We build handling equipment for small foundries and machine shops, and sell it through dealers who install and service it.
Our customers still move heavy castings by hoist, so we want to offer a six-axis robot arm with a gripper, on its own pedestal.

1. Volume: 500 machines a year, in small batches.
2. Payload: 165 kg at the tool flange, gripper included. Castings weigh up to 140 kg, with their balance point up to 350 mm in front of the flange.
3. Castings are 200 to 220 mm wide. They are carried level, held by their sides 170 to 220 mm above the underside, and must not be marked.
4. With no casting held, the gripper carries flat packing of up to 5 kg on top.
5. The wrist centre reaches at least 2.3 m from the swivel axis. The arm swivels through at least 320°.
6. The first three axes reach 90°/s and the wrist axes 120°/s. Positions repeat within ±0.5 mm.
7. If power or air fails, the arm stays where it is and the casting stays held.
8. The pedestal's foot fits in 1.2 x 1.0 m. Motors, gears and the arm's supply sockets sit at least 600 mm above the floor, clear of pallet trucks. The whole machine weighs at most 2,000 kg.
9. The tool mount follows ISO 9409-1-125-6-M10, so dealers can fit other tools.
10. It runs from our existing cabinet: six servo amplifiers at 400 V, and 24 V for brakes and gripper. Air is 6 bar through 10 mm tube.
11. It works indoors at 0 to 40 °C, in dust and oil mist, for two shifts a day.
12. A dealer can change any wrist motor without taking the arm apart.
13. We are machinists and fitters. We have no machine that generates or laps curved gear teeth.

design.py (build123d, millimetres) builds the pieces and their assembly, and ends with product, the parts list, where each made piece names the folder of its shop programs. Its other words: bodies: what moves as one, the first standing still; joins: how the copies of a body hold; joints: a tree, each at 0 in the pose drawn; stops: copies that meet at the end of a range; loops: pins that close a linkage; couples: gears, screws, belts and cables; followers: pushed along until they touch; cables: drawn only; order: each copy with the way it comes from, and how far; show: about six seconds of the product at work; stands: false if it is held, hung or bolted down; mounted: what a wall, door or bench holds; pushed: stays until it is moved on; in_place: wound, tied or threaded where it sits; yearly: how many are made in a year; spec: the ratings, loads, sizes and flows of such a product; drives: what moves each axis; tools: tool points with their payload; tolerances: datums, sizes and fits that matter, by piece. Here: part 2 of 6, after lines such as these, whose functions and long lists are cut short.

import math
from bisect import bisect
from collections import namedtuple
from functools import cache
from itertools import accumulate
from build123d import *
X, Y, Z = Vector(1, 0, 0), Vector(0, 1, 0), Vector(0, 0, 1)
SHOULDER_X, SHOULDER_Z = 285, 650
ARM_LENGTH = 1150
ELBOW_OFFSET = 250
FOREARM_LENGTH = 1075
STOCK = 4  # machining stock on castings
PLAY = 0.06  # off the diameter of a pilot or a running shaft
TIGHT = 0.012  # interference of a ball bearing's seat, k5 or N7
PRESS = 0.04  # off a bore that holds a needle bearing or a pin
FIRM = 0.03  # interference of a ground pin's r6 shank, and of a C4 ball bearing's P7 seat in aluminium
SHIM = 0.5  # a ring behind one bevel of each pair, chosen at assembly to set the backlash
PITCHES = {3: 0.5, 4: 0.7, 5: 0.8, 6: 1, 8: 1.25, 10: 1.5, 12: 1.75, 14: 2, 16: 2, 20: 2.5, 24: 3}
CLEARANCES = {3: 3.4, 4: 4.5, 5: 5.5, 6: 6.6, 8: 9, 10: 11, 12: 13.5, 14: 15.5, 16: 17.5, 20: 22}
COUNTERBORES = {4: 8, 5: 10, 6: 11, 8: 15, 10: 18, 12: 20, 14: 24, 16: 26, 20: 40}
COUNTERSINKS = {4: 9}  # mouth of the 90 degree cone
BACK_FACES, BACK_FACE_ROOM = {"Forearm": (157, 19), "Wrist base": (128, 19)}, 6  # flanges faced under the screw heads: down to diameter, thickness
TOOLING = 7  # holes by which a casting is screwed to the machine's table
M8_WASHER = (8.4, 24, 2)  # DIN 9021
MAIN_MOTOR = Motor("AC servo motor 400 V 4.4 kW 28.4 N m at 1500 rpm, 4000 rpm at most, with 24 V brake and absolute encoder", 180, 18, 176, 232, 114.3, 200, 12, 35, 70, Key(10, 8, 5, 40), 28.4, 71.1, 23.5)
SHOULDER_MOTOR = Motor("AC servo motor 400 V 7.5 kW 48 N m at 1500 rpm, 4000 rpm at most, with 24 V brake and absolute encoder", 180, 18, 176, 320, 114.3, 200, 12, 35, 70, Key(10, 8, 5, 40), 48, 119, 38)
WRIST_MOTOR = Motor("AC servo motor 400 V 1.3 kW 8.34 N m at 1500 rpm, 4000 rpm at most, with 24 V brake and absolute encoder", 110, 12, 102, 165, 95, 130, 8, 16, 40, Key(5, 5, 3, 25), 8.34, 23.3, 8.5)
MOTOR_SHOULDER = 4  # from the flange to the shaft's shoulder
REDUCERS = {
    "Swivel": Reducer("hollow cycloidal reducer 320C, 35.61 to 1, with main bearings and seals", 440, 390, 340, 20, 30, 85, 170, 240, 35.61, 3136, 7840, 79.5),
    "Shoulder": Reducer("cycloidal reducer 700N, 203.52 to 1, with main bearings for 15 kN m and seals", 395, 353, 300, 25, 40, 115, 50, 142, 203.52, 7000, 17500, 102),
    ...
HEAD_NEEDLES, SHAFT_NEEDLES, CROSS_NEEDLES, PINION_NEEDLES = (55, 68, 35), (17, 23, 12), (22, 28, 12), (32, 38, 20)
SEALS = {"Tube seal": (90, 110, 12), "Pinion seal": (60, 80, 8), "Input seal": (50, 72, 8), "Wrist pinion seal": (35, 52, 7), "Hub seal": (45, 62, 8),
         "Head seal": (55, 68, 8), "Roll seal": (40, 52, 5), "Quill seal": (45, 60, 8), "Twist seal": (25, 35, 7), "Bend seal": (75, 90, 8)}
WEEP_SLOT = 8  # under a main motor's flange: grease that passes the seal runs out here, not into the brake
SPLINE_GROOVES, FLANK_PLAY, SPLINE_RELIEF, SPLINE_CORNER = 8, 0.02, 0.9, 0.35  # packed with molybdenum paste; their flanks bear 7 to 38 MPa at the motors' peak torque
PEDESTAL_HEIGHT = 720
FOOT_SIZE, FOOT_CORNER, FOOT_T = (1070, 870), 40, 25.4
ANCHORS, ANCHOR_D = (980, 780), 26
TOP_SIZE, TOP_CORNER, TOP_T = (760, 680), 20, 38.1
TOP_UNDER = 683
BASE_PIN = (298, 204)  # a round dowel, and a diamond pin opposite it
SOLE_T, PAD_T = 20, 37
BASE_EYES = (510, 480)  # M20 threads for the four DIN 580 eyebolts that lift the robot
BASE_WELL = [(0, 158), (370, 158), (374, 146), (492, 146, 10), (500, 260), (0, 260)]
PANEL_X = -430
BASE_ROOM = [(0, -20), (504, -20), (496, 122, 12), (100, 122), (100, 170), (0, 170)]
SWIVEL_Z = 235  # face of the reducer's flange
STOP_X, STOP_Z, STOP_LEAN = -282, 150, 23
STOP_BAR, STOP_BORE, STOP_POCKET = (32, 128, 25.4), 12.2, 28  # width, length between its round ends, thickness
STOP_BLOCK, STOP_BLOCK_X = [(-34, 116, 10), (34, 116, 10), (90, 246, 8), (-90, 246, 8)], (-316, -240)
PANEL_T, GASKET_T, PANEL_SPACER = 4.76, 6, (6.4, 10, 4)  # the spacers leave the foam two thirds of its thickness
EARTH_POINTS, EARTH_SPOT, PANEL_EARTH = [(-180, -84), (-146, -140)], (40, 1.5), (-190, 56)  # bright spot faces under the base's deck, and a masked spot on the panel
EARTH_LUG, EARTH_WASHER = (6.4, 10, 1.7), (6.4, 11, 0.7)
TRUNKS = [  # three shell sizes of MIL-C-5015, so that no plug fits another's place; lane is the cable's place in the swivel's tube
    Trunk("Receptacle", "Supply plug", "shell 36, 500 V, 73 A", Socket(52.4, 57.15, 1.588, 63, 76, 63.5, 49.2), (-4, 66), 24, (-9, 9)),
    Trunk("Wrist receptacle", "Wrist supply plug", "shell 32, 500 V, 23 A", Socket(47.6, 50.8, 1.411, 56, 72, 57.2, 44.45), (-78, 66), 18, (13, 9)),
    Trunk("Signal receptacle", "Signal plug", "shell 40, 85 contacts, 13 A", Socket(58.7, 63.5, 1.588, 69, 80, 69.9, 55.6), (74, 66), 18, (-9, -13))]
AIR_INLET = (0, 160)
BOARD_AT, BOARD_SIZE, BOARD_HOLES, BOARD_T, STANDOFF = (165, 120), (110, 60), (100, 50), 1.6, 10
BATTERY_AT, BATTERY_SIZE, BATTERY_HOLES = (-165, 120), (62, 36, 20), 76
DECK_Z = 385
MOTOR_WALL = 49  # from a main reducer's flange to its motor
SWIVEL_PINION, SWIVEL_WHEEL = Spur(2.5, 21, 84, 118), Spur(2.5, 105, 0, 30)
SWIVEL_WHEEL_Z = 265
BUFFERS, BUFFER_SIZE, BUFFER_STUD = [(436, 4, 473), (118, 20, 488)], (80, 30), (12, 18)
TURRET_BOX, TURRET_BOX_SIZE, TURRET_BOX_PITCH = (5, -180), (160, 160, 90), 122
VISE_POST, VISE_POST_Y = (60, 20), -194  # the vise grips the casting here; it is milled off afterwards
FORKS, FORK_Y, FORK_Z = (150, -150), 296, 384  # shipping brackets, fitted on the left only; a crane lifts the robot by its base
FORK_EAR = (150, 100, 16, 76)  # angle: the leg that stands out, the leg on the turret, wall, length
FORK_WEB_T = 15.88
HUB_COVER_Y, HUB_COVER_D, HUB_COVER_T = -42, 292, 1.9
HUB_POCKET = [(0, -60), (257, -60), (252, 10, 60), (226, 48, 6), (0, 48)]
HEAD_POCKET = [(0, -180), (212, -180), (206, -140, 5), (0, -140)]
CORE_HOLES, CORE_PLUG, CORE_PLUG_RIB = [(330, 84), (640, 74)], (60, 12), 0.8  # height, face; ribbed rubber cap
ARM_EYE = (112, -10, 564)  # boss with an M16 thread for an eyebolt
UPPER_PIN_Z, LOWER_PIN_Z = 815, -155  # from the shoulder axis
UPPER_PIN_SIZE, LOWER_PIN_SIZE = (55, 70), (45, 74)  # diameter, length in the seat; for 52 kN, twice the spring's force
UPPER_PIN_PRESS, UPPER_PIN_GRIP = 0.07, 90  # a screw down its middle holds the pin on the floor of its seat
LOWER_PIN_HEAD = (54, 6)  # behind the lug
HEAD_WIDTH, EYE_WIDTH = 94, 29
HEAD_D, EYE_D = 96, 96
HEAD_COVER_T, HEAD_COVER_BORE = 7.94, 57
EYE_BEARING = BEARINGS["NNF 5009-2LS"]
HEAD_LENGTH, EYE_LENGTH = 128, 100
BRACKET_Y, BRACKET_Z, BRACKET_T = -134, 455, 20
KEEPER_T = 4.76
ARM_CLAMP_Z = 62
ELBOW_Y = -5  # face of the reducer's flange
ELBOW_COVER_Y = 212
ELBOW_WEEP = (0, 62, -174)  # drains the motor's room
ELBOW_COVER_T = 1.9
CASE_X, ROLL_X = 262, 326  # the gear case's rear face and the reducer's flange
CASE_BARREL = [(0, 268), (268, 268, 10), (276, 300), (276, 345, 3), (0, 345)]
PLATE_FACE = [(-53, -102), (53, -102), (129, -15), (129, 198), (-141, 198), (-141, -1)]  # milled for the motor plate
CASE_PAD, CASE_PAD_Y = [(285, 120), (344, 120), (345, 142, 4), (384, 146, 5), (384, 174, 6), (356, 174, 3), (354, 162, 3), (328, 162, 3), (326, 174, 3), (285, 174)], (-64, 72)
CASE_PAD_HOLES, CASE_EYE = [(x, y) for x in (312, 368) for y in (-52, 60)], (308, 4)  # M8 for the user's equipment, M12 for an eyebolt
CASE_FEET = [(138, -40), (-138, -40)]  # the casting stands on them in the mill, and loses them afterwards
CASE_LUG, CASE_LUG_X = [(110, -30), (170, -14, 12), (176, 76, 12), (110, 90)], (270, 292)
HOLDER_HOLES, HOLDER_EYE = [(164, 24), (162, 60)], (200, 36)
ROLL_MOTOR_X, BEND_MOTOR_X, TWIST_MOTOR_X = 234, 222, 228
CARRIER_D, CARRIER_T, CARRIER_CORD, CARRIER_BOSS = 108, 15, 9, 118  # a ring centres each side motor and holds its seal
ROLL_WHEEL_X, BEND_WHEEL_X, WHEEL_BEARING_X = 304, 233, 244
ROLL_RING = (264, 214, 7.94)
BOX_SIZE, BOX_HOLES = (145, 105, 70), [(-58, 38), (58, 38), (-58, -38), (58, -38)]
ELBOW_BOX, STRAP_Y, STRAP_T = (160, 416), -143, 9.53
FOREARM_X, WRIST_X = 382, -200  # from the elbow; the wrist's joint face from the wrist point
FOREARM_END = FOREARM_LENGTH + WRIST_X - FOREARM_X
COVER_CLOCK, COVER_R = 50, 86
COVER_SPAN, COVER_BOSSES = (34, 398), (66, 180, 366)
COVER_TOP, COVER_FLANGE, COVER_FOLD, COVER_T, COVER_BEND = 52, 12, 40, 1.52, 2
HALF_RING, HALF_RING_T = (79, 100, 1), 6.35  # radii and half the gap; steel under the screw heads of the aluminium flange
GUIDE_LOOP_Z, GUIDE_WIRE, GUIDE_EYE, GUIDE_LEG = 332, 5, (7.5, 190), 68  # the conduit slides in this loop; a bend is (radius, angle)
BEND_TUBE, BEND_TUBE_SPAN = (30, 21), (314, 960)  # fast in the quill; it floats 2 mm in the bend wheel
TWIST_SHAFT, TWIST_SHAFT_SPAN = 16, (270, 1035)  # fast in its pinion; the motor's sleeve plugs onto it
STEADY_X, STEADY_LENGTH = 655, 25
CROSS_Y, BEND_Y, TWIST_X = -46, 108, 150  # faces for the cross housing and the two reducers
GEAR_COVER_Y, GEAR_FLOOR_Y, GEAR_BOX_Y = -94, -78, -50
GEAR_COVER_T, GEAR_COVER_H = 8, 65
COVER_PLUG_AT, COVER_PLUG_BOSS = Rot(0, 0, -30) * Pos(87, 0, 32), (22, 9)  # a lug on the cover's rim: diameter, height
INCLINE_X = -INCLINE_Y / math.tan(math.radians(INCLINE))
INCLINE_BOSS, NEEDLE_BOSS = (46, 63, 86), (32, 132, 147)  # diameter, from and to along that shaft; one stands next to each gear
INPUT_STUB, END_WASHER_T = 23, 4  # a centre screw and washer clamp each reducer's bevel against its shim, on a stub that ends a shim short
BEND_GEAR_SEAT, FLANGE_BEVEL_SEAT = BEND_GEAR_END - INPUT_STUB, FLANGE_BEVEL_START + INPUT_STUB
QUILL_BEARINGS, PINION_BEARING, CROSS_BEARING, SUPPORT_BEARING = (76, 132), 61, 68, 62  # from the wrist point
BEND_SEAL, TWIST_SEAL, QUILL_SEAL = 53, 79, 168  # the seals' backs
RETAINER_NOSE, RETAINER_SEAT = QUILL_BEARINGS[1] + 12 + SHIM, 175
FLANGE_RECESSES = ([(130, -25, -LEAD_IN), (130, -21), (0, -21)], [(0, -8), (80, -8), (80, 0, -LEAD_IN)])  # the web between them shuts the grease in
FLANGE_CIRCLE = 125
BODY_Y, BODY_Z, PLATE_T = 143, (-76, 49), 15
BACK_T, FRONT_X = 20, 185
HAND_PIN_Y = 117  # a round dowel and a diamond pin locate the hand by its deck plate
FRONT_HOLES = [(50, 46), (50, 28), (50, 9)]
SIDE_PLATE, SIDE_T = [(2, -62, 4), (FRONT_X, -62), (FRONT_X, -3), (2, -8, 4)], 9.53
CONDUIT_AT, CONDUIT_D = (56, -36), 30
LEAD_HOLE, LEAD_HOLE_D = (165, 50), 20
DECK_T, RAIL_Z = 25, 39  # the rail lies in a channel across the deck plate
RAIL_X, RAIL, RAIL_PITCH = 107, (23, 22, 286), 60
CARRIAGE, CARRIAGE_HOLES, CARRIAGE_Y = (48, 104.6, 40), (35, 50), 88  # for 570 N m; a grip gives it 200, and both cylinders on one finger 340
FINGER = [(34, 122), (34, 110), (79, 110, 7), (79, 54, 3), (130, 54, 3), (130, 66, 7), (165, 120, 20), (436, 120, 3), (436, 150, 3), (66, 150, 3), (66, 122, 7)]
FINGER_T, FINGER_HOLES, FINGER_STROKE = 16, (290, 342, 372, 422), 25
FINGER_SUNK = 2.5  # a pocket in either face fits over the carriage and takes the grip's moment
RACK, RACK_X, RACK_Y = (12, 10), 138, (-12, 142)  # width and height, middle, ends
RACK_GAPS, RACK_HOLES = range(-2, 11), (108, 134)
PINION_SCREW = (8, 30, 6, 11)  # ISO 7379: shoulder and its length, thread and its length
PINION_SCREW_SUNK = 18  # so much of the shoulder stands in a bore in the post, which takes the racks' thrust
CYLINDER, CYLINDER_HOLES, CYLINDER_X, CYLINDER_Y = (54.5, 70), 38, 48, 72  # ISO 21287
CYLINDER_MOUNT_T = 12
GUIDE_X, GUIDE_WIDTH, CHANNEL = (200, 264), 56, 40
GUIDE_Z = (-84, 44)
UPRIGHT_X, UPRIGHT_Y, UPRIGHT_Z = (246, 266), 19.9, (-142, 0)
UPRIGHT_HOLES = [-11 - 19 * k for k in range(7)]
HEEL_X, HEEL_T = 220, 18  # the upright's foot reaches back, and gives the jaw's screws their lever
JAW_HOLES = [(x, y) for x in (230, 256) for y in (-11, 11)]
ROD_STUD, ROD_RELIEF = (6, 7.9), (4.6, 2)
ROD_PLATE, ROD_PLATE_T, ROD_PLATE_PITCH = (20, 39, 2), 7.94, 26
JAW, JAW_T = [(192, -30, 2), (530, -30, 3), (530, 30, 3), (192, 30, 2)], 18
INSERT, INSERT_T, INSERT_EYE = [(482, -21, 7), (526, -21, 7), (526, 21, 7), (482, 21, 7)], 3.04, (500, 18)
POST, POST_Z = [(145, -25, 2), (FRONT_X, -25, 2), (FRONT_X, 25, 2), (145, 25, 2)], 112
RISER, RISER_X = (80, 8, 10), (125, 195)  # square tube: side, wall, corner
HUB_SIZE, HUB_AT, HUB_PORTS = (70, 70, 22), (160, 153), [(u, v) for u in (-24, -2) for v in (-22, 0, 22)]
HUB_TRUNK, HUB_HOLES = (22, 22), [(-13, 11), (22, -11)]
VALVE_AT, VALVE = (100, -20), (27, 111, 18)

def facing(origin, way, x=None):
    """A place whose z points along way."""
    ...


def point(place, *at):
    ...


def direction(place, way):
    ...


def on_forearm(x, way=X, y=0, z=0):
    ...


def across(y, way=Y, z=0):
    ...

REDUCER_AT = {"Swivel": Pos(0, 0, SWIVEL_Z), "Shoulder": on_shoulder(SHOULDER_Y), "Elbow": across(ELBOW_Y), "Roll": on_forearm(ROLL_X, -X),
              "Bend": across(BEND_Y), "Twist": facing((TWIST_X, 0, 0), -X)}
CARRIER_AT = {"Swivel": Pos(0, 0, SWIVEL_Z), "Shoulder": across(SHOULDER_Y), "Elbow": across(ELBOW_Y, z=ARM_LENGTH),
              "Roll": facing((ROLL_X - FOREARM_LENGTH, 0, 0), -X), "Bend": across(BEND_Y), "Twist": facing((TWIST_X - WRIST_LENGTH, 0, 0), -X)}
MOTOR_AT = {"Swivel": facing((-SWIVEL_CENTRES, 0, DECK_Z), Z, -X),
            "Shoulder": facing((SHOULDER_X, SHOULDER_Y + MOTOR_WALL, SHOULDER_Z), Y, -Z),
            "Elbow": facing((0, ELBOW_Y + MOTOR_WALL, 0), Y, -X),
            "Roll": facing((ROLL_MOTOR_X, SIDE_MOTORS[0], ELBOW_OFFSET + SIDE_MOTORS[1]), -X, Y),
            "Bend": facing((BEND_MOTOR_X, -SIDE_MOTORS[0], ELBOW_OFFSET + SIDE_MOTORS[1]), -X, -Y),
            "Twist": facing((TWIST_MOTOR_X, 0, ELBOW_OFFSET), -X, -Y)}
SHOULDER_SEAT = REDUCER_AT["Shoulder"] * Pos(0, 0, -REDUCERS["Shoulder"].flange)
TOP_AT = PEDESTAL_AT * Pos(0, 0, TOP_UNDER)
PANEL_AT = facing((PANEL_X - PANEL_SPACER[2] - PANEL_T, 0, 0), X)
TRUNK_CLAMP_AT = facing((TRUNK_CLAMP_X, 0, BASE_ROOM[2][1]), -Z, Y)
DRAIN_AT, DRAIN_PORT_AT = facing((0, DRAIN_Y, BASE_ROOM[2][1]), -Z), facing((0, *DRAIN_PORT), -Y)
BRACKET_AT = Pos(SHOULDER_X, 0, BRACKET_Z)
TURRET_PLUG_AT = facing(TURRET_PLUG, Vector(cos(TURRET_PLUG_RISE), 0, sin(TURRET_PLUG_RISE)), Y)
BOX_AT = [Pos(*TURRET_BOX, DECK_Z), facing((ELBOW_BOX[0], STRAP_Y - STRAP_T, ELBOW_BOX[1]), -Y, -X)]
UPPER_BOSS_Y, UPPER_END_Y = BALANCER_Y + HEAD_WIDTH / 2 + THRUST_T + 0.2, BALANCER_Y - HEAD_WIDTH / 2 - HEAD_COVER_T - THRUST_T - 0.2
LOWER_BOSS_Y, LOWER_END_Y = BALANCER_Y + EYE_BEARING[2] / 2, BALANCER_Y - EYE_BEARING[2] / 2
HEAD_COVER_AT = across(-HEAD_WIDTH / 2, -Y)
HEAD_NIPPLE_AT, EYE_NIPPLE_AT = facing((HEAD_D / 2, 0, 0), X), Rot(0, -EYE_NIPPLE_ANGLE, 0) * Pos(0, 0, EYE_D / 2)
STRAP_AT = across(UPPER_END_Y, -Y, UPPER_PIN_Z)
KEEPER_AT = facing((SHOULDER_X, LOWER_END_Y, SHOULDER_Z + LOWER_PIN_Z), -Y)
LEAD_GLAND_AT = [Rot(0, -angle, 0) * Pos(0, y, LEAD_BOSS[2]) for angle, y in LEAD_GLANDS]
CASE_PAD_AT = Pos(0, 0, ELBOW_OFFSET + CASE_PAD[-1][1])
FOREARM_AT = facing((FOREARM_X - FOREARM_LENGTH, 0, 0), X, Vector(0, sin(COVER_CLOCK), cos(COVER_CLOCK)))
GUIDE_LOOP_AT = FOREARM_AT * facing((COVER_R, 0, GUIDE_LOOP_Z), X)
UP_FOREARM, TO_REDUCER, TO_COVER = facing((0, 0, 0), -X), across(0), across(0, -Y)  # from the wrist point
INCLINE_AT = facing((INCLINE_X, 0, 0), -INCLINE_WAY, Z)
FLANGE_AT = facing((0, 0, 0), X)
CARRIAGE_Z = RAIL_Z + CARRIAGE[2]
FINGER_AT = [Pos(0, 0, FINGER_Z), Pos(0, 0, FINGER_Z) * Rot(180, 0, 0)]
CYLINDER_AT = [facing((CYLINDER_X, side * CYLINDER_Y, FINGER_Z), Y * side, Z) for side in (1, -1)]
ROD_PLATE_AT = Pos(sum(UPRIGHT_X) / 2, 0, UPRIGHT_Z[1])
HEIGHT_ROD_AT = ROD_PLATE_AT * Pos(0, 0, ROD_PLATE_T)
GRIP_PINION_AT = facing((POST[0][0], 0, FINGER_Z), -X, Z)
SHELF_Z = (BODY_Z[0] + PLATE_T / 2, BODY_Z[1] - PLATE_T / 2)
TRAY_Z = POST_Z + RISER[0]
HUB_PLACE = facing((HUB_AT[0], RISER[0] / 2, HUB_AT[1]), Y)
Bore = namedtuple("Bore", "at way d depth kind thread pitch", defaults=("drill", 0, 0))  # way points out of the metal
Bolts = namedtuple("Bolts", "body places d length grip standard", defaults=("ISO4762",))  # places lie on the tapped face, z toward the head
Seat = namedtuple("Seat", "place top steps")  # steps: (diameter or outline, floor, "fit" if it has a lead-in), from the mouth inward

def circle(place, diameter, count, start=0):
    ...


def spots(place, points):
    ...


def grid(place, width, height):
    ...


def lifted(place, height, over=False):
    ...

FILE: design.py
def aimed(place, other):
    """The place, turned so that its x points at the other."""
    return facing(place.position, direction(place, Z), other.position - place.position)


def output(axis):
    """The face of a reducer's carrier, z away from the reducer."""
    return lifted(CARRIER_AT[axis], -REDUCERS[axis].out, over=True)


def motor_bolts(axis, motor, length):
    return Bolts("turret" if axis in ("Swivel", "Shoulder") else "elbow housing", circle(MOTOR_AT[axis], motor.circle, 4, 45), motor.screw, length, motor.plate)


PANEL_INSIDE = lifted(PANEL_AT, PANEL_T)
FORK_AT = [facing((x, 0, 0), X) for x in FORKS]
ROLL_MOTOR_HOLES = circle(MOTOR_AT["Roll"], WRIST_MOTOR.circle, 4, 45)  # the outer two screws go on into the gear case, and clamp the plate's corner
# Cap screws are class 12.9. All but the earth screws are set with threadlocker, which also seals the holes that run into grease.
# Liquid gasket seals the wrist motor plate, the retainer, the gear cover and the reducer cover; its film is left out
BOLTS = {
    "Base bolt": Bolts("frame", grid(Pos(), 510, 336) + grid(Pos(), 404, 464), 20, 65, 38, "ISO4017"),
    "Panel screw": Bolts("frame", [facing((PANEL_X, y, z), -X) for y in (-225, -75, 75, 225) for z in (14, 207)], 6, 16, PANEL_T + PANEL_SPACER[2]),
    "Earth screw": Bolts("frame", [facing((*at, BASE_ROOM[2][1] + EARTH_SPOT[1]), -Z, -X) for at in EARTH_POINTS] + [PANEL_INSIDE * Pos(*PANEL_EARTH)],
                         6, 10, EARTH_LUG[2] + EARTH_WASHER[2]),
    "Receptacle screw": Bolts("frame", [p for trunk in TRUNKS for p in grid(lifted(PANEL_AT * Pos(*trunk.at), 0, True), trunk.size.holes, trunk.size.holes)], 4, 10, 4),
    "Trunk clamp screw": Bolts("frame", [lifted(TRUNK_CLAMP_AT, 0, True)], 8, 35, BASE_WELL[2][1] - BASE_ROOM[2][1]),
    "Board screw": Bolts("frame", grid(PANEL_INSIDE * Pos(*BOARD_AT, STANDOFF), *BOARD_HOLES), 3, 6, BOARD_T),
    "Battery screw": Bolts("frame", grid(PANEL_INSIDE * Pos(*BATTERY_AT), BATTERY_HOLES, 0), 4, 8, 3),
    "Swivel carrier screw": Bolts("frame", circle(output("Swivel"), 290, 12, 15), 14, 50, 26),
    "Swivel case screw": Bolts("turret", circle(lifted(REDUCER_AT["Swivel"], 0, True), 415, 16, 11.25), 12, 50, 30),
    "Swivel wheel screw": Bolts("swivel wheel", circle(Pos(0, 0, SWIVEL_WHEEL_Z), 148, 6), 8, 45, SWIVEL_WHEEL.end),
    "Swivel motor screw": motor_bolts("Swivel", MAIN_MOTOR, 35),
    "Swivel pinion screw": Bolts("swivel rotor", [lifted(MOTOR_AT["Swivel"], -MAIN_MOTOR.reach, True)], 8, 60, 43),
    "Shoulder case screw": Bolts("turret", circle(SHOULDER_SEAT, 374, 16, 11.25), 12, 100, 82),
    "Shoulder carrier screw": Bolts("lower arm", circle(output("Shoulder"), 190, 12, 15), 16, 55, 30),
    "Shoulder motor screw": motor_bolts("Shoulder", SHOULDER_MOTOR, 35),
    "Shoulder input screw": Bolts("shoulder rotor", [lifted(MOTOR_AT["Shoulder"], -SHOULDER_MOTOR.reach, True)], 8, 60, 43),
    "Hub cover screw": Bolts("lower arm", circle(across(HUB_COVER_Y, -Y), 276, 4, 45), 6, 12, HUB_COVER_T, "ISO7380"),
    "Fork ear screw": Bolts("turret", [facing((x - back, FORK_Y, FORK_Z), Y) for x in FORKS for back in (44, 80)], 16, 40, FORK_EAR[2]),
    "Fork web bolt": Bolts("turret", [p for at in FORK_AT for p in spots(at, [(362, FORK_Z - 12), (418, FORK_Z + 6)])], 16, 35, FORK_WEB_T, "ISO4017"),
    "Turret box screw": Bolts("turret", grid(BOX_AT[0], TURRET_BOX_PITCH, TURRET_BOX_PITCH), 6, 100, TURRET_BOX_SIZE[2]),
    "Bracket screw": Bolts("turret", grid(BRACKET_AT * Pos(0, BRACKET_Y), 116, 120), 12, 35, BRACKET_T - 2),
    "Keeper screw": Bolts("turret", grid(KEEPER_AT, 22, 0), 8, 16, KEEPER_T),
    "Harness strap screw": Bolts("lower arm", grid(STRAP_AT, 37, 0), 8, 16, KEEPER_T),
    "Upper pin screw": Bolts("lower arm", [across(UPPER_BOSS_Y + UPPER_PIN_SIZE[1], -Y, UPPER_PIN_Z)], 12, 110, UPPER_PIN_GRIP),
    "Head cover screw": Bolts("balancer", circle(HEAD_COVER_AT, 82, 6), 5, 16, HEAD_COVER_T),
    "Arm clamp screw": Bolts("lower arm", [lifted(STRAP_AT * Pos(0, ARM_CLAMP_Z), KEEPER_T, True)], 8, 16, KEEPER_T),
    "Balancer head screw": Bolts("balancer", grid(Pos(0, 0, -HEAD_LENGTH), 104, 26), 8, 30, 16),
    "Elbow case screw": Bolts("elbow housing", circle(lifted(REDUCER_AT["Elbow"], 0, True), 276, 16, 11.25), 10, 50, 30),
    "Elbow carrier screw": Bolts("lower arm", circle(output("Elbow"), 170, 12, 15), 14, 55, 33),
    "Elbow motor screw": motor_bolts("Elbow", MAIN_MOTOR, 35),
    "Elbow input screw": Bolts("elbow rotor", [lifted(MOTOR_AT["Elbow"], -MAIN_MOTOR.reach, True)], 8, 60, 43),
    "Elbow cover screw": Bolts("elbow housing", circle(across(ELBOW_COVER_Y), 338, 12), 6, 12, ELBOW_COVER_T),
    "Roll case screw": Bolts("elbow housing", circle(lifted(REDUCER_AT["Roll"], 0, True), 233, 24, 7.5), 8, 40, 20 + ROLL_RING[2]),
    "Roll carrier screw": Bolts("forearm", circle(FOREARM_AT, 174, 12, 15), 8, 40, BACK_FACES["Forearm"][1] + HALF_RING_T),
    "Roll wheel screw": Bolts("roll wheel", circle(on_forearm(ROLL_WHEEL_X, -X), 82, 6), 6, 20, 9),
    "Motor plate screw": Bolts("elbow housing", [on_forearm(CASE_X, -X, y, z) for y, z in [(-69, -61), (69, -61), (-94, 12), (94, 12), (-122, 176), (-4, 178)]], 8, 35, 21),
    "Roll motor screw": Bolts("elbow housing", ROLL_MOTOR_HOLES[1:3], WRIST_MOTOR.screw, 30, WRIST_MOTOR.plate),
    "Plate corner screw": Bolts("elbow housing", [lifted(p, ROLL_MOTOR_X - CASE_X) for p in ROLL_MOTOR_HOLES[::3]], WRIST_MOTOR.screw, 55, WRIST_MOTOR.plate + CASE_X - ROLL_MOTOR_X),
    "Bend motor screw": motor_bolts("Bend", WRIST_MOTOR, 30),
    "Twist motor screw": motor_bolts("Twist", WRIST_MOTOR, 30),
    "Roll pinion screw": Bolts("roll rotor", [lifted(MOTOR_AT["Roll"], -WRIST_MOTOR.reach, True)], 5, 35, 25),
    "Bend pinion screw": Bolts("bend rotor", [lifted(MOTOR_AT["Bend"], -WRIST_MOTOR.reach, True)], 5, 25, 14),
    "Box strap screw": Bolts("elbow housing", spots(across(STRAP_Y, -Y), [(281, 330), (281, 374)]), 8, 20, STRAP_T),
    "Elbow box screw": Bolts("elbow housing", spots(BOX_AT[1], BOX_HOLES), 5, 80, BOX_SIZE[2]),
    "Holder screw": Bolts("elbow housing", spots(on_forearm(CASE_LUG_X[1]), HOLDER_HOLES), 8, 16, 4, "ISO4017"),
    "Forearm cover screw": Bolts("forearm", [FOREARM_AT * facing((COVER_R, 0, z), X) for z in COVER_BOSSES], 6, 12, COVER_T),
    "Guide loop screw": Bolts("forearm", [GUIDE_LOOP_AT], 8, 20, COVER_T + GUIDE_WIRE + M8_WASHER[2]),
    "Wrist screw": Bolts("forearm", circle(facing((WRIST_X, 0, 0), X), 148, 10), 10, 40, BACK_FACES["Wrist base"][1]),
    "Retainer screw": Bolts("forearm", circle(lifted(UP_FOREARM, RETAINER_SEAT), 86, 4, 45), 6, 35, 24),
    "Cross housing screw": Bolts("forearm", circle(across(CROSS_Y, -Y), 56, 4, 45), 5, 30, 21),
    "Bend carrier screw": Bolts("forearm", circle(lifted(output("Bend"), 0, True), 115, 9), 10, 70, 55),
    "Bend bevel screw": Bolts("bend input", [across(BEND_GEAR_SEAT + SHIM, -Y)], 5, 16, END_WASHER_T + SHIM),
    "Twist bevel screw": Bolts("twist input", [facing((INCLINE_X - FLANGE_BEVEL_SEAT + SHIM, 0, 0), -X)], 5, 16, END_WASHER_T + SHIM),
    "Bend case screw": Bolts("wrist", circle(lifted(REDUCER_AT["Bend"], -18), 184, 12, 15), 8, 35, 18),
    "Reducer cover screw": Bolts("wrist", circle(REDUCER_AT["Bend"], 186, 3), 5, 25, 15),
    "Gear cover screw": Bolts("wrist", spots(across(GEAR_COVER_Y, -Y), [(-57, 0), (8, 56.5), (8, -56.5), (70, 48.5), (70, -48.5), (124, 40), (124, -40)]), 5, 16, GEAR_COVER_T - 1),
    "Twist case screw": Bolts("wrist", circle(lifted(REDUCER_AT["Twist"], 0, True), 167, 12, 15), 8, 30, 18),
    "Twist carrier screw": Bolts("tool", [p for start in (20, 40, 140, 160) for p in circle(output("Twist"), 108, 2, start)], 8, 25, 12),
    "Gripper screw": Bolts("tool", circle(FLANGE_AT, FLANGE_CIRCLE, 6), 10, 20, 9.5),
    "Back plate screw": Bolts("tool", [facing((BACK_T, y, z), -X) for y in (-130, -104, 104, 130) for z in SHELF_Z], 8, 25, 11),
    "Front plate screw": Bolts("tool", [facing((FRONT_X, y, z), X) for y in (0, 132) for z in SHELF_Z], 8, 20, 6),
    "Side plate screw": Bolts("tool", [facing((BACK_T / 2, BODY_Y, z), Y) for z in (-50, -20)], 6, 20, SIDE_T),
    "Side edge screw": Bolts("tool", [facing((FRONT_X, BODY_Y + SIDE_T / 2, z), X) for z in (-50, -14)], 4, 20, 10),
    "Rail screw": Bolts("tool", [Pos(RAIL_X, RAIL_PITCH * k, RAIL_Z) for k in range(-2, 3)], 6, 25, 13),
    "Mount screw": Bolts("tool", [facing((CYLINDER_X + u, side * (CYLINDER_Y + CYLINDER_MOUNT_T / 2), BODY_Z[1]), -Z) for side in (1, -1) for u in (-9, 9)], 6, 35, DECK_T),
    "Cylinder screw": Bolts("tool", [p for at in CYLINDER_AT for p in grid(at, CYLINDER_HOLES, CYLINDER_HOLES)], 6, 16, 5.5),
    "Left finger screw": Bolts("left finger", grid(Pos(RAIL_X, CARRIAGE_Y, CARRIAGE_Z), *CARRIAGE_HOLES), 6, 18, FINGER_T - 2 * FINGER_SUNK),
    "Right finger screw": Bolts("right finger", grid(Pos(RAIL_X, -CARRIAGE_Y, CARRIAGE_Z), *CARRIAGE_HOLES), 6, 18, FINGER_T - 2 * FINGER_SUNK),
    "Left rod screw": Bolts("left finger", [lifted(CYLINDER_AT[0], FINGER[1][1] - CYLINDER_Y)], 8, 25, 12),
    "Right rod screw": Bolts("right finger", [lifted(CYLINDER_AT[1], FINGER[1][1] - CYLINDER_Y)], 8, 25, 12),
    "Left rack screw": Bolts("left finger", [FINGER_AT[0] * Pos(RACK_X, y, FINGER_T / 2) for y in RACK_HOLES], 5, 20, RACK[1]),
    "Right rack screw": Bolts("right finger", [FINGER_AT[1] * Pos(RACK_X, y, FINGER_T / 2) for y in RACK_HOLES], 5, 20, RACK[1]),
    "Guide screw": Bolts("tool", [facing((GUIDE_X[0], y, z), -X) for y in (-15, 15) for z in (-24, 8)], 8, 30, PLATE_T),
    "Guide cap screw": Bolts("tool", grid(Pos(217, 0, GUIDE_Z[1]), 0, 34), 6, 50, 38),
    "Upright screw": Bolts("tool", [facing((UPRIGHT_X[0], 0, z), X) for z in UPRIGHT_HOLES[:3]], 6, 25, 13),
    "Rod plate screw": Bolts("tool", grid(ROD_PLATE_AT, 0, ROD_PLATE_PITCH), 4, 16, ROD_PLATE_T, "ISO7380"),
    "Jaw screw": Bolts("tool", [facing((*at, UPRIGHT_Z[0]), -Z) for at in JAW_HOLES], 8, 30, JAW_T),
    "Insert screw": Bolts("tool", grid(Pos(518, 0, UPRIGHT_Z[0] - 3), 0, 26), 4, 10, INSERT_T, "ISO10642"),
    "Post screw": Bolts("tool", grid(facing((156, 0, BODY_Z[1]), -Z), 0, 28), 8, 40, DECK_T),
    "Riser screw": Bolts("tool", grid(Pos(165, 0, POST_Z), 22, 0), 8, 20, RISER[1]),
    "Tray screw": Bolts("tool", grid(Pos(sum(RISER_X) / 2, 0, TRAY_Z), 48, 48), 6, 16, 8),
    "Distributor screw": Bolts("tool", spots(HUB_PLACE, HUB_HOLES), 4, 30, HUB_SIZE[2]),
    "Valve screw": Bolts("tool", grid(Pos(*VALVE_AT, BODY_Z[0] + PLATE_T), 0, 40), 4, 30, VALVE[2]),
}
MOTOR_PLATE_PINS = [on_forearm(CASE_X, -X, y, 42) for y in (-112, 104)]  # of each pair the first is a round dowel and the second a diamond pin
GEAR_COVER_PINS = spots(across(GEAR_COVER_Y, -Y), [(38, 52), (98, -44)])
GRIPPER_PINS = circle(FLANGE_AT, FLANGE_CIRCLE, 2, 90)
FRONT_PLATE_PINS = [[facing((FRONT_X, y, z), -X) for z in SHELF_Z] for y in (20, 112)]
DOWELS = {  # grip is the length below the joint
    "Base dowel": Bolts("frame", [Pos(*BASE_PIN)], 12, 40, 20, "ISO2338"),
    "Diamond pin": Bolts("frame", [facing(-Vector(BASE_PIN), Z, Vector(BASE_PIN))], 12, 40, 20, "ISO2338"),
    "Stop pin": Bolts("frame", [facing((STOP_BLOCK_X[0], 0, STOP_Z), -X)], 12, 60, 60, "ISO2338"),
    "Bracket dowel": Bolts("turret", grid(BRACKET_AT * Pos(0, BRACKET_Y), 112, 0), 16, 40, 21, "ISO2338"),  # they take the balancer's side thrust
    "Steady pin": Bolts("twist shaft", [Pos(STEADY_X + STEADY_LENGTH / 2 - FOREARM_LENGTH, 0, 0)], 3, 18, 9, "ISO2338"),
    "Swivel dowel": Bolts("frame", circle(output("Swivel"), 290, 1), 10, 24, 12, "ISO2338"),
    "Shoulder dowel": Bolts("lower arm", circle(output("Shoulder"), 190, 1), 10, 24, 12, "ISO2338"),
    "Elbow dowel": Bolts("lower arm", circle(output("Elbow"), 170, 1), 10, 24, 12, "ISO2338"),
    "Motor plate dowel": Bolts("elbow housing", MOTOR_PLATE_PINS[:1], 8, 20, 10, "ISO2338"),
    "Motor plate diamond pin": Bolts("elbow housing", MOTOR_PLATE_PINS[1:], 8, 20, 10, "ISO2338"),
    "Roll dowel": Bolts("forearm", circle(FOREARM_AT, 174, 1), 8, 20, 10, "ISO2338"),
    "Wrist dowel": Bolts("forearm", circle(facing((WRIST_X, 0, 0), X), 148, 1, 90), 8, 20, 10, "ISO2338"),
    "Bend dowel": Bolts("forearm", circle(output("Bend"), 115, 1, 20), 10, 20, 8, "ISO2338"),  # low enough for the wrist body to pass over it
    "Twist dowel": Bolts("tool", circle(output("Twist"), 108, 1, 105), 10, 24, 12, "ISO2338"),
    "Gear cover dowel": Bolts("wrist", GEAR_COVER_PINS[:1], 5, 14, 7, "ISO2338"),
    "Gear cover diamond pin": Bolts("wrist", [aimed(GEAR_COVER_PINS[1], GEAR_COVER_PINS[0])], 5, 14, 7, "ISO2338"),
    "Gripper dowel": Bolts("tool", GRIPPER_PINS[:1], 10, 14, 7, "ISO2338"),
    "Gripper diamond pin": Bolts("tool", GRIPPER_PINS[1:], 10, 14, 7, "ISO2338"),
    "Back plate dowel": Bolts("tool", [facing((BACK_T, -HAND_PIN_Y, SHELF_Z[1]), X)], 6, 16, 8, "ISO2338"),
    "Back plate diamond pin": Bolts("tool", [facing((BACK_T, HAND_PIN_Y, SHELF_Z[1]), X)], 6, 16, 8, "ISO2338"),
    "Front plate dowel": Bolts("tool", FRONT_PLATE_PINS[0], 6, 16, 8, "ISO2338"),
    "Front plate diamond pin": Bolts("tool", FRONT_PLATE_PINS[1], 6, 16, 8, "ISO2338"),
}
CARRIER_DOWELS = [f"{axis} dowel" for axis in REDUCERS]  # diamond pins beside a pilot, with their shanks above the joint and their heads in the carriers
DIAMOND_PLAY = {"Diamond pin": 0} | dict.fromkeys(CARRIER_DOWELS, 0.1)  # off the diameter over the lands
DIAMOND_PLAY |= {f"{piece} diamond pin": 0.05 for piece in ("Motor plate", "Gear cover", "Gripper", "Back plate", "Front plate")}
GREASE = {  # M10 x 1 fill and drain holes, on opposite sides of each reducer: body, places, depth
    "Swivel": ("turret", [Pos(-90, 125, 380), Pos(-95, -128, 380)], 26),
    "Shoulder": ("turret", circle(lifted(MOTOR_AT["Shoulder"], STOCK), 224, 2, 90), 30),
    "Elbow": ("elbow housing", circle(lifted(MOTOR_AT["Elbow"], STOCK), 202, 2, 90), 30),
    "Elbow drain": ("elbow housing", [facing((0, 25, -174), -Z)], 54),
    "Roll": ("elbow housing", [facing((280, -96, ELBOW_OFFSET + 188), Z), facing((280, 122, ELBOW_OFFSET + 112), Y),
                               Pos(292, 0, ELBOW_OFFSET) * Rot(135, 0, 0) * Pos(0, 0, 137)], 38),
    "Bend": ("forearm", [Pos(-58, 0, 44)], 17),
    "Bend drain": ("wrist", [REDUCER_AT["Bend"] * COVER_PLUG_AT], 16),
    "Arm": ("lower arm", [across(HUB_POCKET[-1][1], -Y), across(HEAD_POCKET[-1][1], -Y, ARM_LENGTH)], 36),
    "Twist": ("wrist", [Pos(136, 0, 91.5)], 26),
    "Twist drain": ("tool", [lifted(FLANGE_AT, FLANGE_RECESSES[1][0][1])], 15),
}
WINDOW_AT = across(GEAR_COVER_Y - GEAR_COVER_H, -Y)  # M20 x 1.5 window for checking the backlash


def bore(place, d, depth, kind="drill", thread=0, pitch=0):
    return Bore(place.position, direction(place, Z), d, depth, kind, thread, pitch)


def thread(place, d, length, pitch=None, depth=None):
    pitch = pitch or PITCHES[d]
    return bore(place, d, depth or length + 2.5 * pitch, "tap", length, pitch)


def tapped(*names, through=0, where=lambda at: True):
    """Tapped holes; those that break through a wall are tapped past it."""
    return [thread(p, b.d, round((through * where(p.position) or b.length - b.grip) + 2.5 * PITCHES[b.d])) for b in map(BOLTS.get, names) for p in b.places]


def passed(*names, sunk=0):
    """Clearance holes; sunk is how far a counterbore or spot face rises above the head's seat."""
    holes = [bore(lifted(p, b.grip + sunk), CLEARANCES[b.d], b.grip + sunk + 1) for b in map(BOLTS.get, names) for p in b.places]
    return holes + [bore(lifted(p, b.grip + sunk), COUNTERBORES[b.d], sunk, "flat") for b in map(BOLTS.get, names) for p in b.places if sunk]


def passed_from_joint(name, washer=0):
    bolts = BOLTS[name]
    return [bore(lifted(p, 0, True), CLEARANCES[bolts.d], bolts.grip - washer + STOCK) for p in bolts.places]


def reamed(name, over=False):
    pin = DOWELS[name]
    return [bore(lifted(p, 0, over), pin.d, max(pin.grip, pin.length - pin.grip) + 1, "ream") for p in pin.places]


def pinned(piece, over=False):
    """The holes for a piece's round dowels and diamond pins."""
    return reamed(f"{piece} dowel", over) + reamed(f"{piece} diamond pin", over)

def greased(axis):
    _, places, depth = GREASE[axis]
    return [thread(p, 10, min(depth, 38), 1, depth + 2.5) for p in places]


def own(place, holes):
    """Holes of a link, as the piece at that place has them."""
    back = place.inverse()
    return [h._replace(at=point(back, h.at), way=direction(back, h.way)) for h in holes]


def rectangle(width, height, radius=0, u=0, v=0):
    return [(u + a * width / 2, v + b * height / 2, radius) for a, b in ((-1, -1), (1, -1), (1, 1), (-1, 1))]


def grub(radius, height, turn=0):
    """Where a set screw or pin enters a hub, a quarter turn from the key."""
    return Rot(0, 0, turn) * facing((0, radius, height), Y)


def motor_seat(place, motor, *inner):
    return Seat(place, STOCK + 1, [(rectangle(*[round(1.04 * motor.flange)] * 2, 10), 0), (motor.pilot, -MOTOR_SHOULDER, "fit"), *inner])


def weep_slot(place, reach):
    """From a main motor's pilot outward along the place's x."""
    start = MAIN_MOTOR.pilot / 2 - WEEP_SLOT
    return Seat(place, STOCK + 1, [(rectangle(reach - start, WEEP_SLOT, 3.5, (reach + start) / 2), -MOTOR_SHOULDER)])


def side_motor_seat(axis, passage):
    """The pinion comes out through the passage, with its motor and seal carrier."""
    return Seat(MOTOR_AT[axis], 4 * STOCK + 1, [(rectangle(CARRIER_BOSS + 2, CARRIER_BOSS + 2, 10), 0), (CARRIER_D, -CARRIER_T, "fit"), (passage, MOTOR_AT[axis].position.X - CASE_X - 0.5)])


def carrier_seat(axis, rim, depth=4):
    return Seat(lifted(output(axis), 0, True), depth + STOCK + 1, [(rim, depth), (REDUCERS[axis].carrier, 0, "fit")])


ON_LAND = 180 / SPLINE_GROOVES
GRUBS = {"Twist sleeve": [(14, 11), (14, 25)], "Cross bevel": [(14, 55, ON_LAND)], "Bend quill": [(22.5, 152, ON_LAND)], "Twist pinion": [(14.5, 54, ON_LAND)]}
INPUT_SEAL_STEPS = [(SEALS["Input seal"][1], -13, "fit"), (56, -23)]
TOOLING_HOLES = {
    "Pedestal top": [bore(p, TOOLING, TOP_T + 1) for p in grid(Pos(0, 0, TOP_T), 160, 400) + grid(Pos(0, 0, TOP_T), 600, 160)],
    "Elbow housing": [bore(on_forearm(CASE_PAD[3][0], X, *at), TOOLING, 97) for at in CASE_FEET],
    "Base": [bore(p, TOOLING, 30) for p in circle(Pos(0, 0, BASE_WELL[2][1]), 430, 6)],
}
SHELF_HOLES = tapped("Back plate screw", "Front plate screw") + pinned("Back plate", True) + pinned("Front plate", True)
HOLES = {
    "Pedestal foot": [bore(p, ANCHOR_D, FOOT_T + 1) for p in grid(Pos(0, 0, FOOT_T), *ANCHORS)],
    "Pedestal top": own(TOP_AT, [thread(p, 20, 43) for p in BOLTS["Base bolt"].places] + reamed("Base dowel") + reamed("Diamond pin")) + TOOLING_HOLES["Pedestal top"],
    "Base": [h for p in BOLTS["Base bolt"].places for h in (bore(lifted(p, PAD_T), 22, PAD_T + 1), bore(lifted(p, PAD_T + 1), 40, 3, "flat"))]
    + passed("Swivel carrier screw", sunk=3) + tapped("Panel screw") + reamed("Base dowel", True) + reamed("Diamond pin", True) + reamed("Swivel dowel", True) + reamed("Stop pin")
    + tapped("Earth screw")[:2] + [bore(lifted(p, EARTH_SPOT[1]), *EARTH_SPOT, "flat") for p in BOLTS["Earth screw"].places[:2]] + TOOLING_HOLES["Base"]
    + [thread(p, 20, PAD_T + 5) for p in grid(Pos(0, 0, PAD_T), *BASE_EYES)] + passed("Trunk clamp screw") + [thread(DRAIN_AT, 12, 31, 1.5), thread(DRAIN_PORT_AT, 20, 23, 1.5)],
    "Swivel stop": [bore(Pos(0, 0, STOP_BAR[2]), STOP_BORE, STOP_BAR[2] + 1)],
    "Panel gasket": own(PANEL_INSIDE, [bore(lifted(p, PANEL_SPACER[2]), PANEL_SPACER[1], GASKET_T + 1) for p in BOLTS["Panel screw"].places]),
    "Connector panel": own(PANEL_AT, passed("Panel screw") + tapped("Receptacle screw", "Battery screw") + tapped("Earth screw")[2:])
    + [bore(Pos(*trunk.at, PANEL_T), round(trunk.size.body + 1), 6) for trunk in TRUNKS] + [thread(Pos(*AIR_INLET, PANEL_T), 20, 9, 1.5)]
    + [thread(p, 3, 7) for p in grid(Pos(*BOARD_AT, PANEL_T), *BOARD_HOLES)],
    "Turret": tapped("Swivel case screw", "Shoulder case screw", "Fork ear screw", "Turret box screw", "Bracket screw") + tapped("Swivel motor screw", through=28)
    + reamed("Bracket dowel") + greased("Swivel") + [thread(Pos(at), BUFFER_STUD[0], BUFFER_STUD[1] + 6) for at in BUFFERS] + [thread(TURRET_PLUG_AT, 20, 12, 1.5)],
    "Swivel wheel": own(Pos(0, 0, SWIVEL_WHEEL_Z), passed("Swivel wheel screw")),
    "Shoulder motor plate": own(REDUCER_AT["Shoulder"], passed("Shoulder case screw", sunk=5) + tapped("Shoulder motor screw", through=22) + greased("Shoulder")),
    "Fork ear": own(Pos(FORKS[0], FORK_Y, FORK_Z), passed("Fork ear screw")[:2] + tapped("Fork web bolt")[:2]),
    "Fork web": own(FORK_AT[0], passed("Fork web bolt")[:2]),
    "Lower arm": passed("Shoulder carrier screw", "Elbow carrier screw", sunk=3) + tapped("Hub cover screw", "Upper pin screw") + [thread(facing(ARM_EYE, X), 16, 32)]
    + reamed("Shoulder dowel", True) + reamed("Elbow dowel", True) + greased("Arm"),
    "Hub cover": own(across(HUB_COVER_Y, -Y), passed("Hub cover screw")),
    "Balancer bracket": own(BRACKET_AT, passed("Bracket screw", sunk=3) + reamed("Bracket dowel", True)),
    "Balancer head": passed("Balancer head screw") + tapped("Head cover screw") + [thread(HEAD_NIPPLE_AT, 8, 17, 1)],
    "Head cover": own(HEAD_COVER_AT, passed("Head cover screw")),
    "Balancer eye": [thread(Pos(0, 0, EYE_LENGTH), 24, 36), thread(EYE_NIPPLE_AT, 8, 13, 1)],
    "Upper pin": own(STRAP_AT, tapped("Harness strap screw")),
    "Lower pin": own(KEEPER_AT, tapped("Keeper screw")),
    "Keeper": own(KEEPER_AT, passed("Keeper screw")),
    "Harness strap": own(STRAP_AT, passed("Harness strap screw", "Arm clamp screw")),
    "Elbow housing": tapped("Elbow case screw", "Elbow cover screw", "Box strap screw", "Plate corner screw") + tapped("Elbow motor screw", "Motor plate screw", "Holder screw", through=22)
    + tapped("Roll case screw", through=17) + pinned("Motor plate") + greased("Elbow") + greased("Elbow drain") + greased("Roll") + TOOLING_HOLES["Elbow housing"]
    + [thread(p, 32, 24, 1.5) for p in LEAD_GLAND_AT] + [thread(p, 8, 12) for p in spots(CASE_PAD_AT, CASE_PAD_HOLES)] + [thread(CASE_PAD_AT * Pos(*CASE_EYE), 12, 22)]
    + [bore(facing(ELBOW_WEEP, -Z), 6, 24)],
    "Elbow cover": own(across(ELBOW_COVER_Y), passed("Elbow cover screw")),
    "Wrist motor plate": passed("Motor plate screw", sunk=3) + passed_from_joint("Plate corner screw", WRIST_MOTOR.plate - 1)
    + tapped("Roll motor screw", "Bend motor screw", "Twist motor screw") + pinned("Motor plate", True),
    "Roll ring": own(on_forearm(ROLL_X + 20), passed("Roll case screw")),
    "Roll wheel": own(on_forearm(ROLL_WHEEL_X, -X), passed("Roll wheel screw", sunk=7)),
    "Box strap": own(across(STRAP_Y, -Y), passed("Box strap screw") + tapped("Elbow box screw")),
    "Forearm": own(FOREARM_AT, passed_from_joint("Roll carrier screw", HALF_RING_T) + tapped("Wrist screw", "Forearm cover screw", "Guide loop screw")
                   + reamed("Roll dowel", True) + reamed("Wrist dowel")),
    "Half ring": [h._replace(depth=HALF_RING_T + 1) for h in own(lifted(FOREARM_AT, BACK_FACES["Forearm"][1]), passed("Roll carrier screw")) if h.at.Y > 0],
    "Twist shaft": [bore(grub(TWIST_SHAFT / 2, STEADY_X + STEADY_LENGTH / 2 - TWIST_SHAFT_SPAN[0]), 3, TWIST_SHAFT + 2, "ream")],
    "Steady bush": [bore(grub(BEND_TUBE[1] / 2, STEADY_LENGTH / 2), 3, BEND_TUBE[1] + 1)],
    "Forearm cover": own(FOREARM_AT, passed("Forearm cover screw", "Guide loop screw")),
    "Wrist base": passed_from_joint("Wrist screw") + reamed("Wrist dowel", True) + tapped("Cross housing screw", through=14)
    + tapped("Bend carrier screw", through=29, where=lambda at: at.X < -50) + tapped("Retainer screw") + reamed("Bend dowel", True) + greased("Bend"),
    "Retainer": own(UP_FOREARM, passed("Retainer screw", sunk=7)),
    "Cross housing": own(TO_COVER, passed("Cross housing screw", sunk=6)),
    "Wrist body": tapped("Bend case screw", "Gear cover screw") + tapped("Twist case screw", through=21, where=lambda at: at.Y < -75)
    + pinned("Gear cover") + greased("Twist"),
    "Reducer cover": own(REDUCER_AT["Bend"], passed("Reducer cover screw", sunk=12) + greased("Bend drain")),
    "Gear cover": passed("Gear cover screw", sunk=2) + pinned("Gear cover", True) + [thread(WINDOW_AT, 20, 10, 1.5)],
    "Tool flange": own(FLANGE_AT, passed("Twist carrier screw", sunk=9) + pinned("Gripper") + reamed("Twist dowel", True) + greased("Twist drain"))
    + [thread(p, 10, 13) for p in circle(Pos(), FLANGE_CIRCLE, 6)],
    "Back plate": passed("Gripper screw", sunk=10.5) + passed("Back plate screw", sunk=9) + tapped("Side plate screw") + pinned("Gripper", True) + pinned("Back plate")
    + [bore(lifted(FLANGE_AT, BACK_T), 20, BACK_T + 1)],  # the way to the flange's grease plug
    "Deck plate": [h for h in SHELF_HOLES if h.at.Z > 0] + tapped("Rail screw", through=PLATE_T) + passed("Mount screw", "Post screw")
    + [bore(Pos(*LEAD_HOLE, BODY_Z[1]), LEAD_HOLE_D, DECK_T + 1)],
    "Floor plate": [h for h in SHELF_HOLES if h.at.Z < 0] + tapped("Valve screw", through=PLATE_T),
    "Front plate": passed("Front plate screw", sunk=9) + passed("Side edge screw", sunk=5) + passed("Guide screw") + pinned("Front plate")
    + [bore(facing((FRONT_X + PLATE_T, *at), X), 8, PLATE_T + 1) for at in FRONT_HOLES],
    "Side plate": own(across(BODY_Y + SIDE_T, -Y), passed("Side plate screw") + tapped("Side edge screw")) + [thread(facing((*CONDUIT_AT, 0), -Z), 25, 13, 1.5)],
    "Finger": own(FINGER_AT[0], passed("Left finger screw", "Left rod screw") + tapped("Left rack screw", through=FINGER_T))
    + [thread(facing((x, FINGER[8][1], 0), Y), 8, 14) for x in FINGER_HOLES],
    "Rack": own(FINGER_AT[0], passed("Left rack screw")),
    "Cylinder mount": own(CYLINDER_AT[0], [h for h in passed("Cylinder screw", sunk=6.5) + tapped("Mount screw") if h.at.Y > 0])
    + [bore(Pos(0, 0, CYLINDER_MOUNT_T), 14, CYLINDER_MOUNT_T + 1)],
    "Guide block": tapped("Guide screw", "Guide cap screw", "Upright screw") + [thread(facing((236, 28, -10), Y), 8, 10)],
    "Guide cap": passed("Guide cap screw") + [bore(lifted(ROD_PLATE_AT, 82), 12.2, 15)],
    "Upright": [h for z in UPRIGHT_HOLES for h in (bore(facing((UPRIGHT_X[1], 0, z), X), CLEARANCES[6], 21), bore(facing((UPRIGHT_X[1], 0, z), X), COUNTERBORES[6], 7, "flat"))]
    + tapped("Jaw screw", through=HEEL_T, where=lambda at: at.X < UPRIGHT_X[0]) + tapped("Rod plate screw"),
    "Rod plate": own(ROD_PLATE_AT, passed("Rod plate screw") + [thread(HEIGHT_ROD_AT, ROD_STUD[0], 11)]),
    "Lower jaw": passed("Jaw screw") + tapped("Insert screw") + [bore(Pos(INSERT_EYE[0], 0, UPRIGHT_Z[0]), INSERT_EYE[1] + 1, JAW_T + 1)],
    "Tip insert": own(Pos(0, 0, UPRIGHT_Z[0] - 3), passed("Insert screw") + [bore(lifted(p, INSERT_T), COUNTERSINKS[4], 0, "sink") for p in BOLTS["Insert screw"].places])
    + [bore(Pos(INSERT_EYE[0], 0, INSERT_T), INSERT_EYE[1], 4)],
    "Post": tapped("Post screw", "Riser screw") + [thread(lifted(GRIP_PINION_AT, -PINION_SCREW_SUNK), PINION_SCREW[2], PINION_SCREW[3] + 2)],
    "Riser": passed("Riser screw") + [bore(lifted(p, RISER[0]), 15, RISER[1] + 1) for p in BOLTS["Riser screw"].places] + tapped("Tray screw", "Distributor screw"),
    "Tray": own(Pos(0, 0, TRAY_Z), passed("Tray screw", sunk=8)),
} | {name: [thread(grub(radius, *rest), 5, radius - 3, depth=radius - 1) for radius, *rest in places] for name, places in GRUBS.items()}

SEATS = {  # the faces, bores and pockets that the mill cuts
    "Pedestal top": {"top": Seat(Pos(0, 0, PEDESTAL_HEIGHT - TOP_UNDER), 2, [(rectangle(*FOOT_SIZE), 0)])},
    "Base": {"sole": Seat(facing((-55, 0, 0), -Z), STOCK + 1, [(rectangle(820, 620, 35), 0)]),
             "carrier seat": Seat(lifted(output("Swivel"), 0, True), 9, [(380, 4), (340, 0, "fit"), (SEALS["Tube seal"][1], -14, "fit")])},
    "Turret": {"swivel seat": Seat(facing((0, 0, SWIVEL_Z), -Z), STOCK + 1, [(456, 0), (390, -21, "fit")]),
               "motor seat": motor_seat(MOTOR_AT["Swivel"], MAIN_MOTOR, (SEALS["Pinion seal"][1], -13, "fit"), (64, -36)),
               "weep slot": weep_slot(MOTOR_AT["Swivel"], 98),
               "tube seat": Seat(Pos(0, 0, DECK_Z), STOCK + 1, [(124, 0), (90, -29, "fit")]),
               "vise post": Seat(Pos(0, VISE_POST_Y, DECK_Z + STOCK), BRACKET_Z - DECK_Z, [(rectangle(72, 30, 10), 0)]),
               "box pad": Seat(BOX_AT[0], STOCK + 1, [(rectangle(150, 150, 10), 0)]),
               "bracket pad": Seat(BRACKET_AT * Pos(0, -133), STOCK + 1, [(rectangle(160, 170, 10), 0)]),
               "front buffer pad": Seat(Pos(BUFFERS[0]), STOCK + 1, [(BUFFER_SIZE[0] + 8, 0)]),
               "rear buffer pad": Seat(Pos(BUFFERS[1]), STOCK + 1, [(BUFFER_SIZE[0] + 8, 0)]),
               "shoulder seat": Seat(SHOULDER_SEAT, STOCK + 1, [(400, 0), (REDUCERS["Shoulder"].pilot, -30, "fit")]),
               "front fork pad": Seat(facing((FORKS[0] - 55, FORK_Y, FORK_Z), Y), 12, [(rectangle(130, 96, 10), 0)]),
               "rear fork pad": Seat(facing((FORKS[1] - 55, FORK_Y, FORK_Z), Y), 12, [(rectangle(130, 96, 10), 0)])},
    "Shoulder motor plate": {"reducer seat": Seat(facing((0, 0, 0), -Z), STOCK + 1, [(412, 0), (REDUCERS["Shoulder"].pilot, -26, "fit")]),
                             "motor seat": motor_seat(Pos(0, 0, MOTOR_WALL), SHOULDER_MOTOR, *INPUT_SEAL_STEPS),
                             "weep slot": weep_slot(Pos(0, 0, MOTOR_WALL) * Rot(0, 0, 90), 138)},
    "Lower arm": {"shoulder seat": carrier_seat("Shoulder", 342), "elbow seat": carrier_seat("Elbow", 252),
                  "lower core hole": Seat(across(CORE_HOLES[0][1], z=CORE_HOLES[0][0]), STOCK + 2, [(84, 0), (CORE_PLUG[0], -CORE_PLUG[1], "fit")]),
                  "upper core hole": Seat(across(CORE_HOLES[1][1], z=CORE_HOLES[1][0]), STOCK + 2, [(84, 0), (CORE_PLUG[0], -CORE_PLUG[1], "fit")]),
                  "cover face": Seat(across(HUB_COVER_Y, -Y), 18, [(304, 0)]),
                  "pin seat": Seat(across(UPPER_BOSS_Y, -Y, UPPER_PIN_Z), 12, [(108, 0), (UPPER_PIN_SIZE[0] - UPPER_PIN_PRESS, -UPPER_PIN_SIZE[1], "fit")])},
    "Balancer bracket": {"sole": Seat(facing((0, -133, 0), -Z), STOCK + 1, [(rectangle(170, 180, 10), 0)]),
                         "pin seat": Seat(across(LOWER_BOSS_Y, -Y, SHOULDER_Z + LOWER_PIN_Z - BRACKET_Z), STOCK + 1, [(66, 0), (LOWER_PIN_SIZE[0] - PRESS, -LOWER_PIN_SIZE[1] - 1, "fit")]),
                         "head seat": Seat(across(LOWER_BOSS_Y + LOWER_PIN_SIZE[1], Y, SHOULDER_Z + LOWER_PIN_Z - BRACKET_Z), 12, [(LOWER_PIN_HEAD[0] + 6, 0)])},
    "Balancer head": {"bearing bore": Seat(across(HEAD_WIDTH / 2), STOCK + 1, [(104, 0), (HEAD_NEEDLES[1] - PRESS, -HEAD_WIDTH - 1, "fit")]),
                      "outer face": Seat(across(-HEAD_WIDTH / 2, -Y), STOCK + 1, [(104, 0)]),
                      "flange": Seat(facing((0, 0, -HEAD_LENGTH), -Z), STOCK + 1, [(136, 0)])},
    "Balancer eye": {"bearing bore": Seat(across(EYE_WIDTH / 2), STOCK + 1, [(EYE_D + 12, 0), (EYE_BEARING[1] - PRESS, -EYE_WIDTH - 1, "fit")]),
                     "outer face": Seat(across(-EYE_WIDTH / 2, -Y), STOCK + 1, [(EYE_D + 12, 0)]),
                     "rod face": Seat(Pos(0, 0, EYE_LENGTH), STOCK + 1, [(70, 0)])},
    "Elbow housing": {"elbow seat": Seat(across(ELBOW_Y, -Y), STOCK + 1, [(300, 0), (255, -26, "fit")]),
                      "strap pad": Seat(facing((281, STRAP_Y, 352), -Y), STOCK + 1, [(rectangle(50, 100, 10), 0)]),
                      "cover face": Seat(across(ELBOW_COVER_Y), STOCK + 1, [(410, 0)]),
                      "motor seat": motor_seat(MOTOR_AT["Elbow"], MAIN_MOTOR, *INPUT_SEAL_STEPS),
                      "weep slot": weep_slot(MOTOR_AT["Elbow"] * Rot(0, 0, 180), 106),
                      "left foot": Seat(on_forearm(CASE_BARREL[-1][1], X, *CASE_FEET[0]), 40, [(30, 0)]),
                      "right foot": Seat(on_forearm(CASE_BARREL[-1][1], X, *CASE_FEET[1]), 40, [(30, 0)]),
                      "roll seat": Seat(on_forearm(ROLL_X), 20, [(254, 0), (212, -17, "fit")]),
                      "plate face": Seat(on_forearm(CASE_X, -X), STOCK + 1, [([(y, -z) for y, z in PLATE_FACE], 0)])},
    "Wrist motor plate": {"joint face": Seat(on_forearm(CASE_X, X, -6, 44), STOCK + 1, [(rectangle(280, 312, 10), 0)]),
                          "bearing seat": Seat(on_forearm(CASE_X), 0, [(68 - FIRM, WHEEL_BEARING_X - CASE_X, "fit"), (58, -22)]),  # tight in aluminium up to 65 C
                          "roll motor seat": side_motor_seat("Roll", 64),
                          "bend motor seat": side_motor_seat("Bend", 105),
                          "twist motor seat": Seat(MOTOR_AT["Twist"], 4 * STOCK + 1, [(rectangle(*[WRIST_MOTOR.flange + 2] * 2, 10), 0), (WRIST_MOTOR.pilot, -MOTOR_SHOULDER, "fit"),
                                                                                      (SEALS["Hub seal"][1], -13, "fit")])},
    "Forearm": {"carrier seat": Seat(facing((0, 0, 0), -Z), 9, [(220, 4), (190, 0, "fit"), (124, -6, "fit")]),
                "wrist seat": Seat(Pos(0, 0, FOREARM_END), STOCK + 1, [(182, 0), (104, -7, "fit")])},
    "Wrist base": {"bearing bore": Seat(facing((WRIST_X, 0, 0), -X), STOCK + 1, [(182, 0), (104, WRIST_X + RETAINER_SEAT, "fit"), (68 - TIGHT, QUILL_BEARINGS[0] + WRIST_X, "fit"), (64.5, -134)]),
                   "carrier seat": carrier_seat("Bend", 170, 3),
                   "cross seat": Seat(across(CROSS_Y, -Y), STOCK + 1, [(96, 0), (46, -15, "fit")])},
    "Wrist body": {"bend seat": Seat(lifted(REDUCER_AT["Bend"], -18), STOCK + 1, [(212, 0), (168, -33, "fit")]),
                   "twist seat": Seat(facing((TWIST_X, 0, 0), X), STOCK + 1, [(194, 0), (150, -15, "fit")]),
                   "cover face": Seat(across(GEAR_COVER_Y, -Y), STOCK + 1, [(rectangle(226, 144, 10, 41), 0)]),
                   "support seat": Seat(across(GEAR_FLOOR_Y, -Y), 0, [(90 - TIGHT, GEAR_FLOOR_Y + BEND_SEAL, "fit"), (84, -29)])},
    "Reducer cover": {"joint face": Seat(facing((0, 0, 0), -Z), 4, [(224, 0)])},
    "Gear cover": {"bearing bore": Seat(lifted(INCLINE_AT, INCLINE_BOSS[1], True), 3, [(50, 0), (35, -19, "fit"), (29, -32)]),
                   "needle bore": Seat(lifted(INCLINE_AT, NEEDLE_BOSS[1], True), 3, [(28.6, 0), (SHAFT_NEEDLES[1] - PRESS, -16, "fit")])},
    "Deck plate": {"rail channel": Seat(Pos(RAIL_X, 0, RAIL_Z), BODY_Z[1] - RAIL_Z, [(rectangle(CARRIAGE[0] + 2, RAIL[2] + 24, 10), 0)])},
    "Finger": {f"{face} pocket": Seat(facing((RAIL_X, CARRIAGE_Y, side * (FINGER_T / 2 - FINGER_SUNK)), Z * side), FINGER_SUNK, [(rectangle(CARRIAGE[0] + PLAY, 118, 7), 0)])
               for face, side in (("upper", 1), ("lower", -1))},
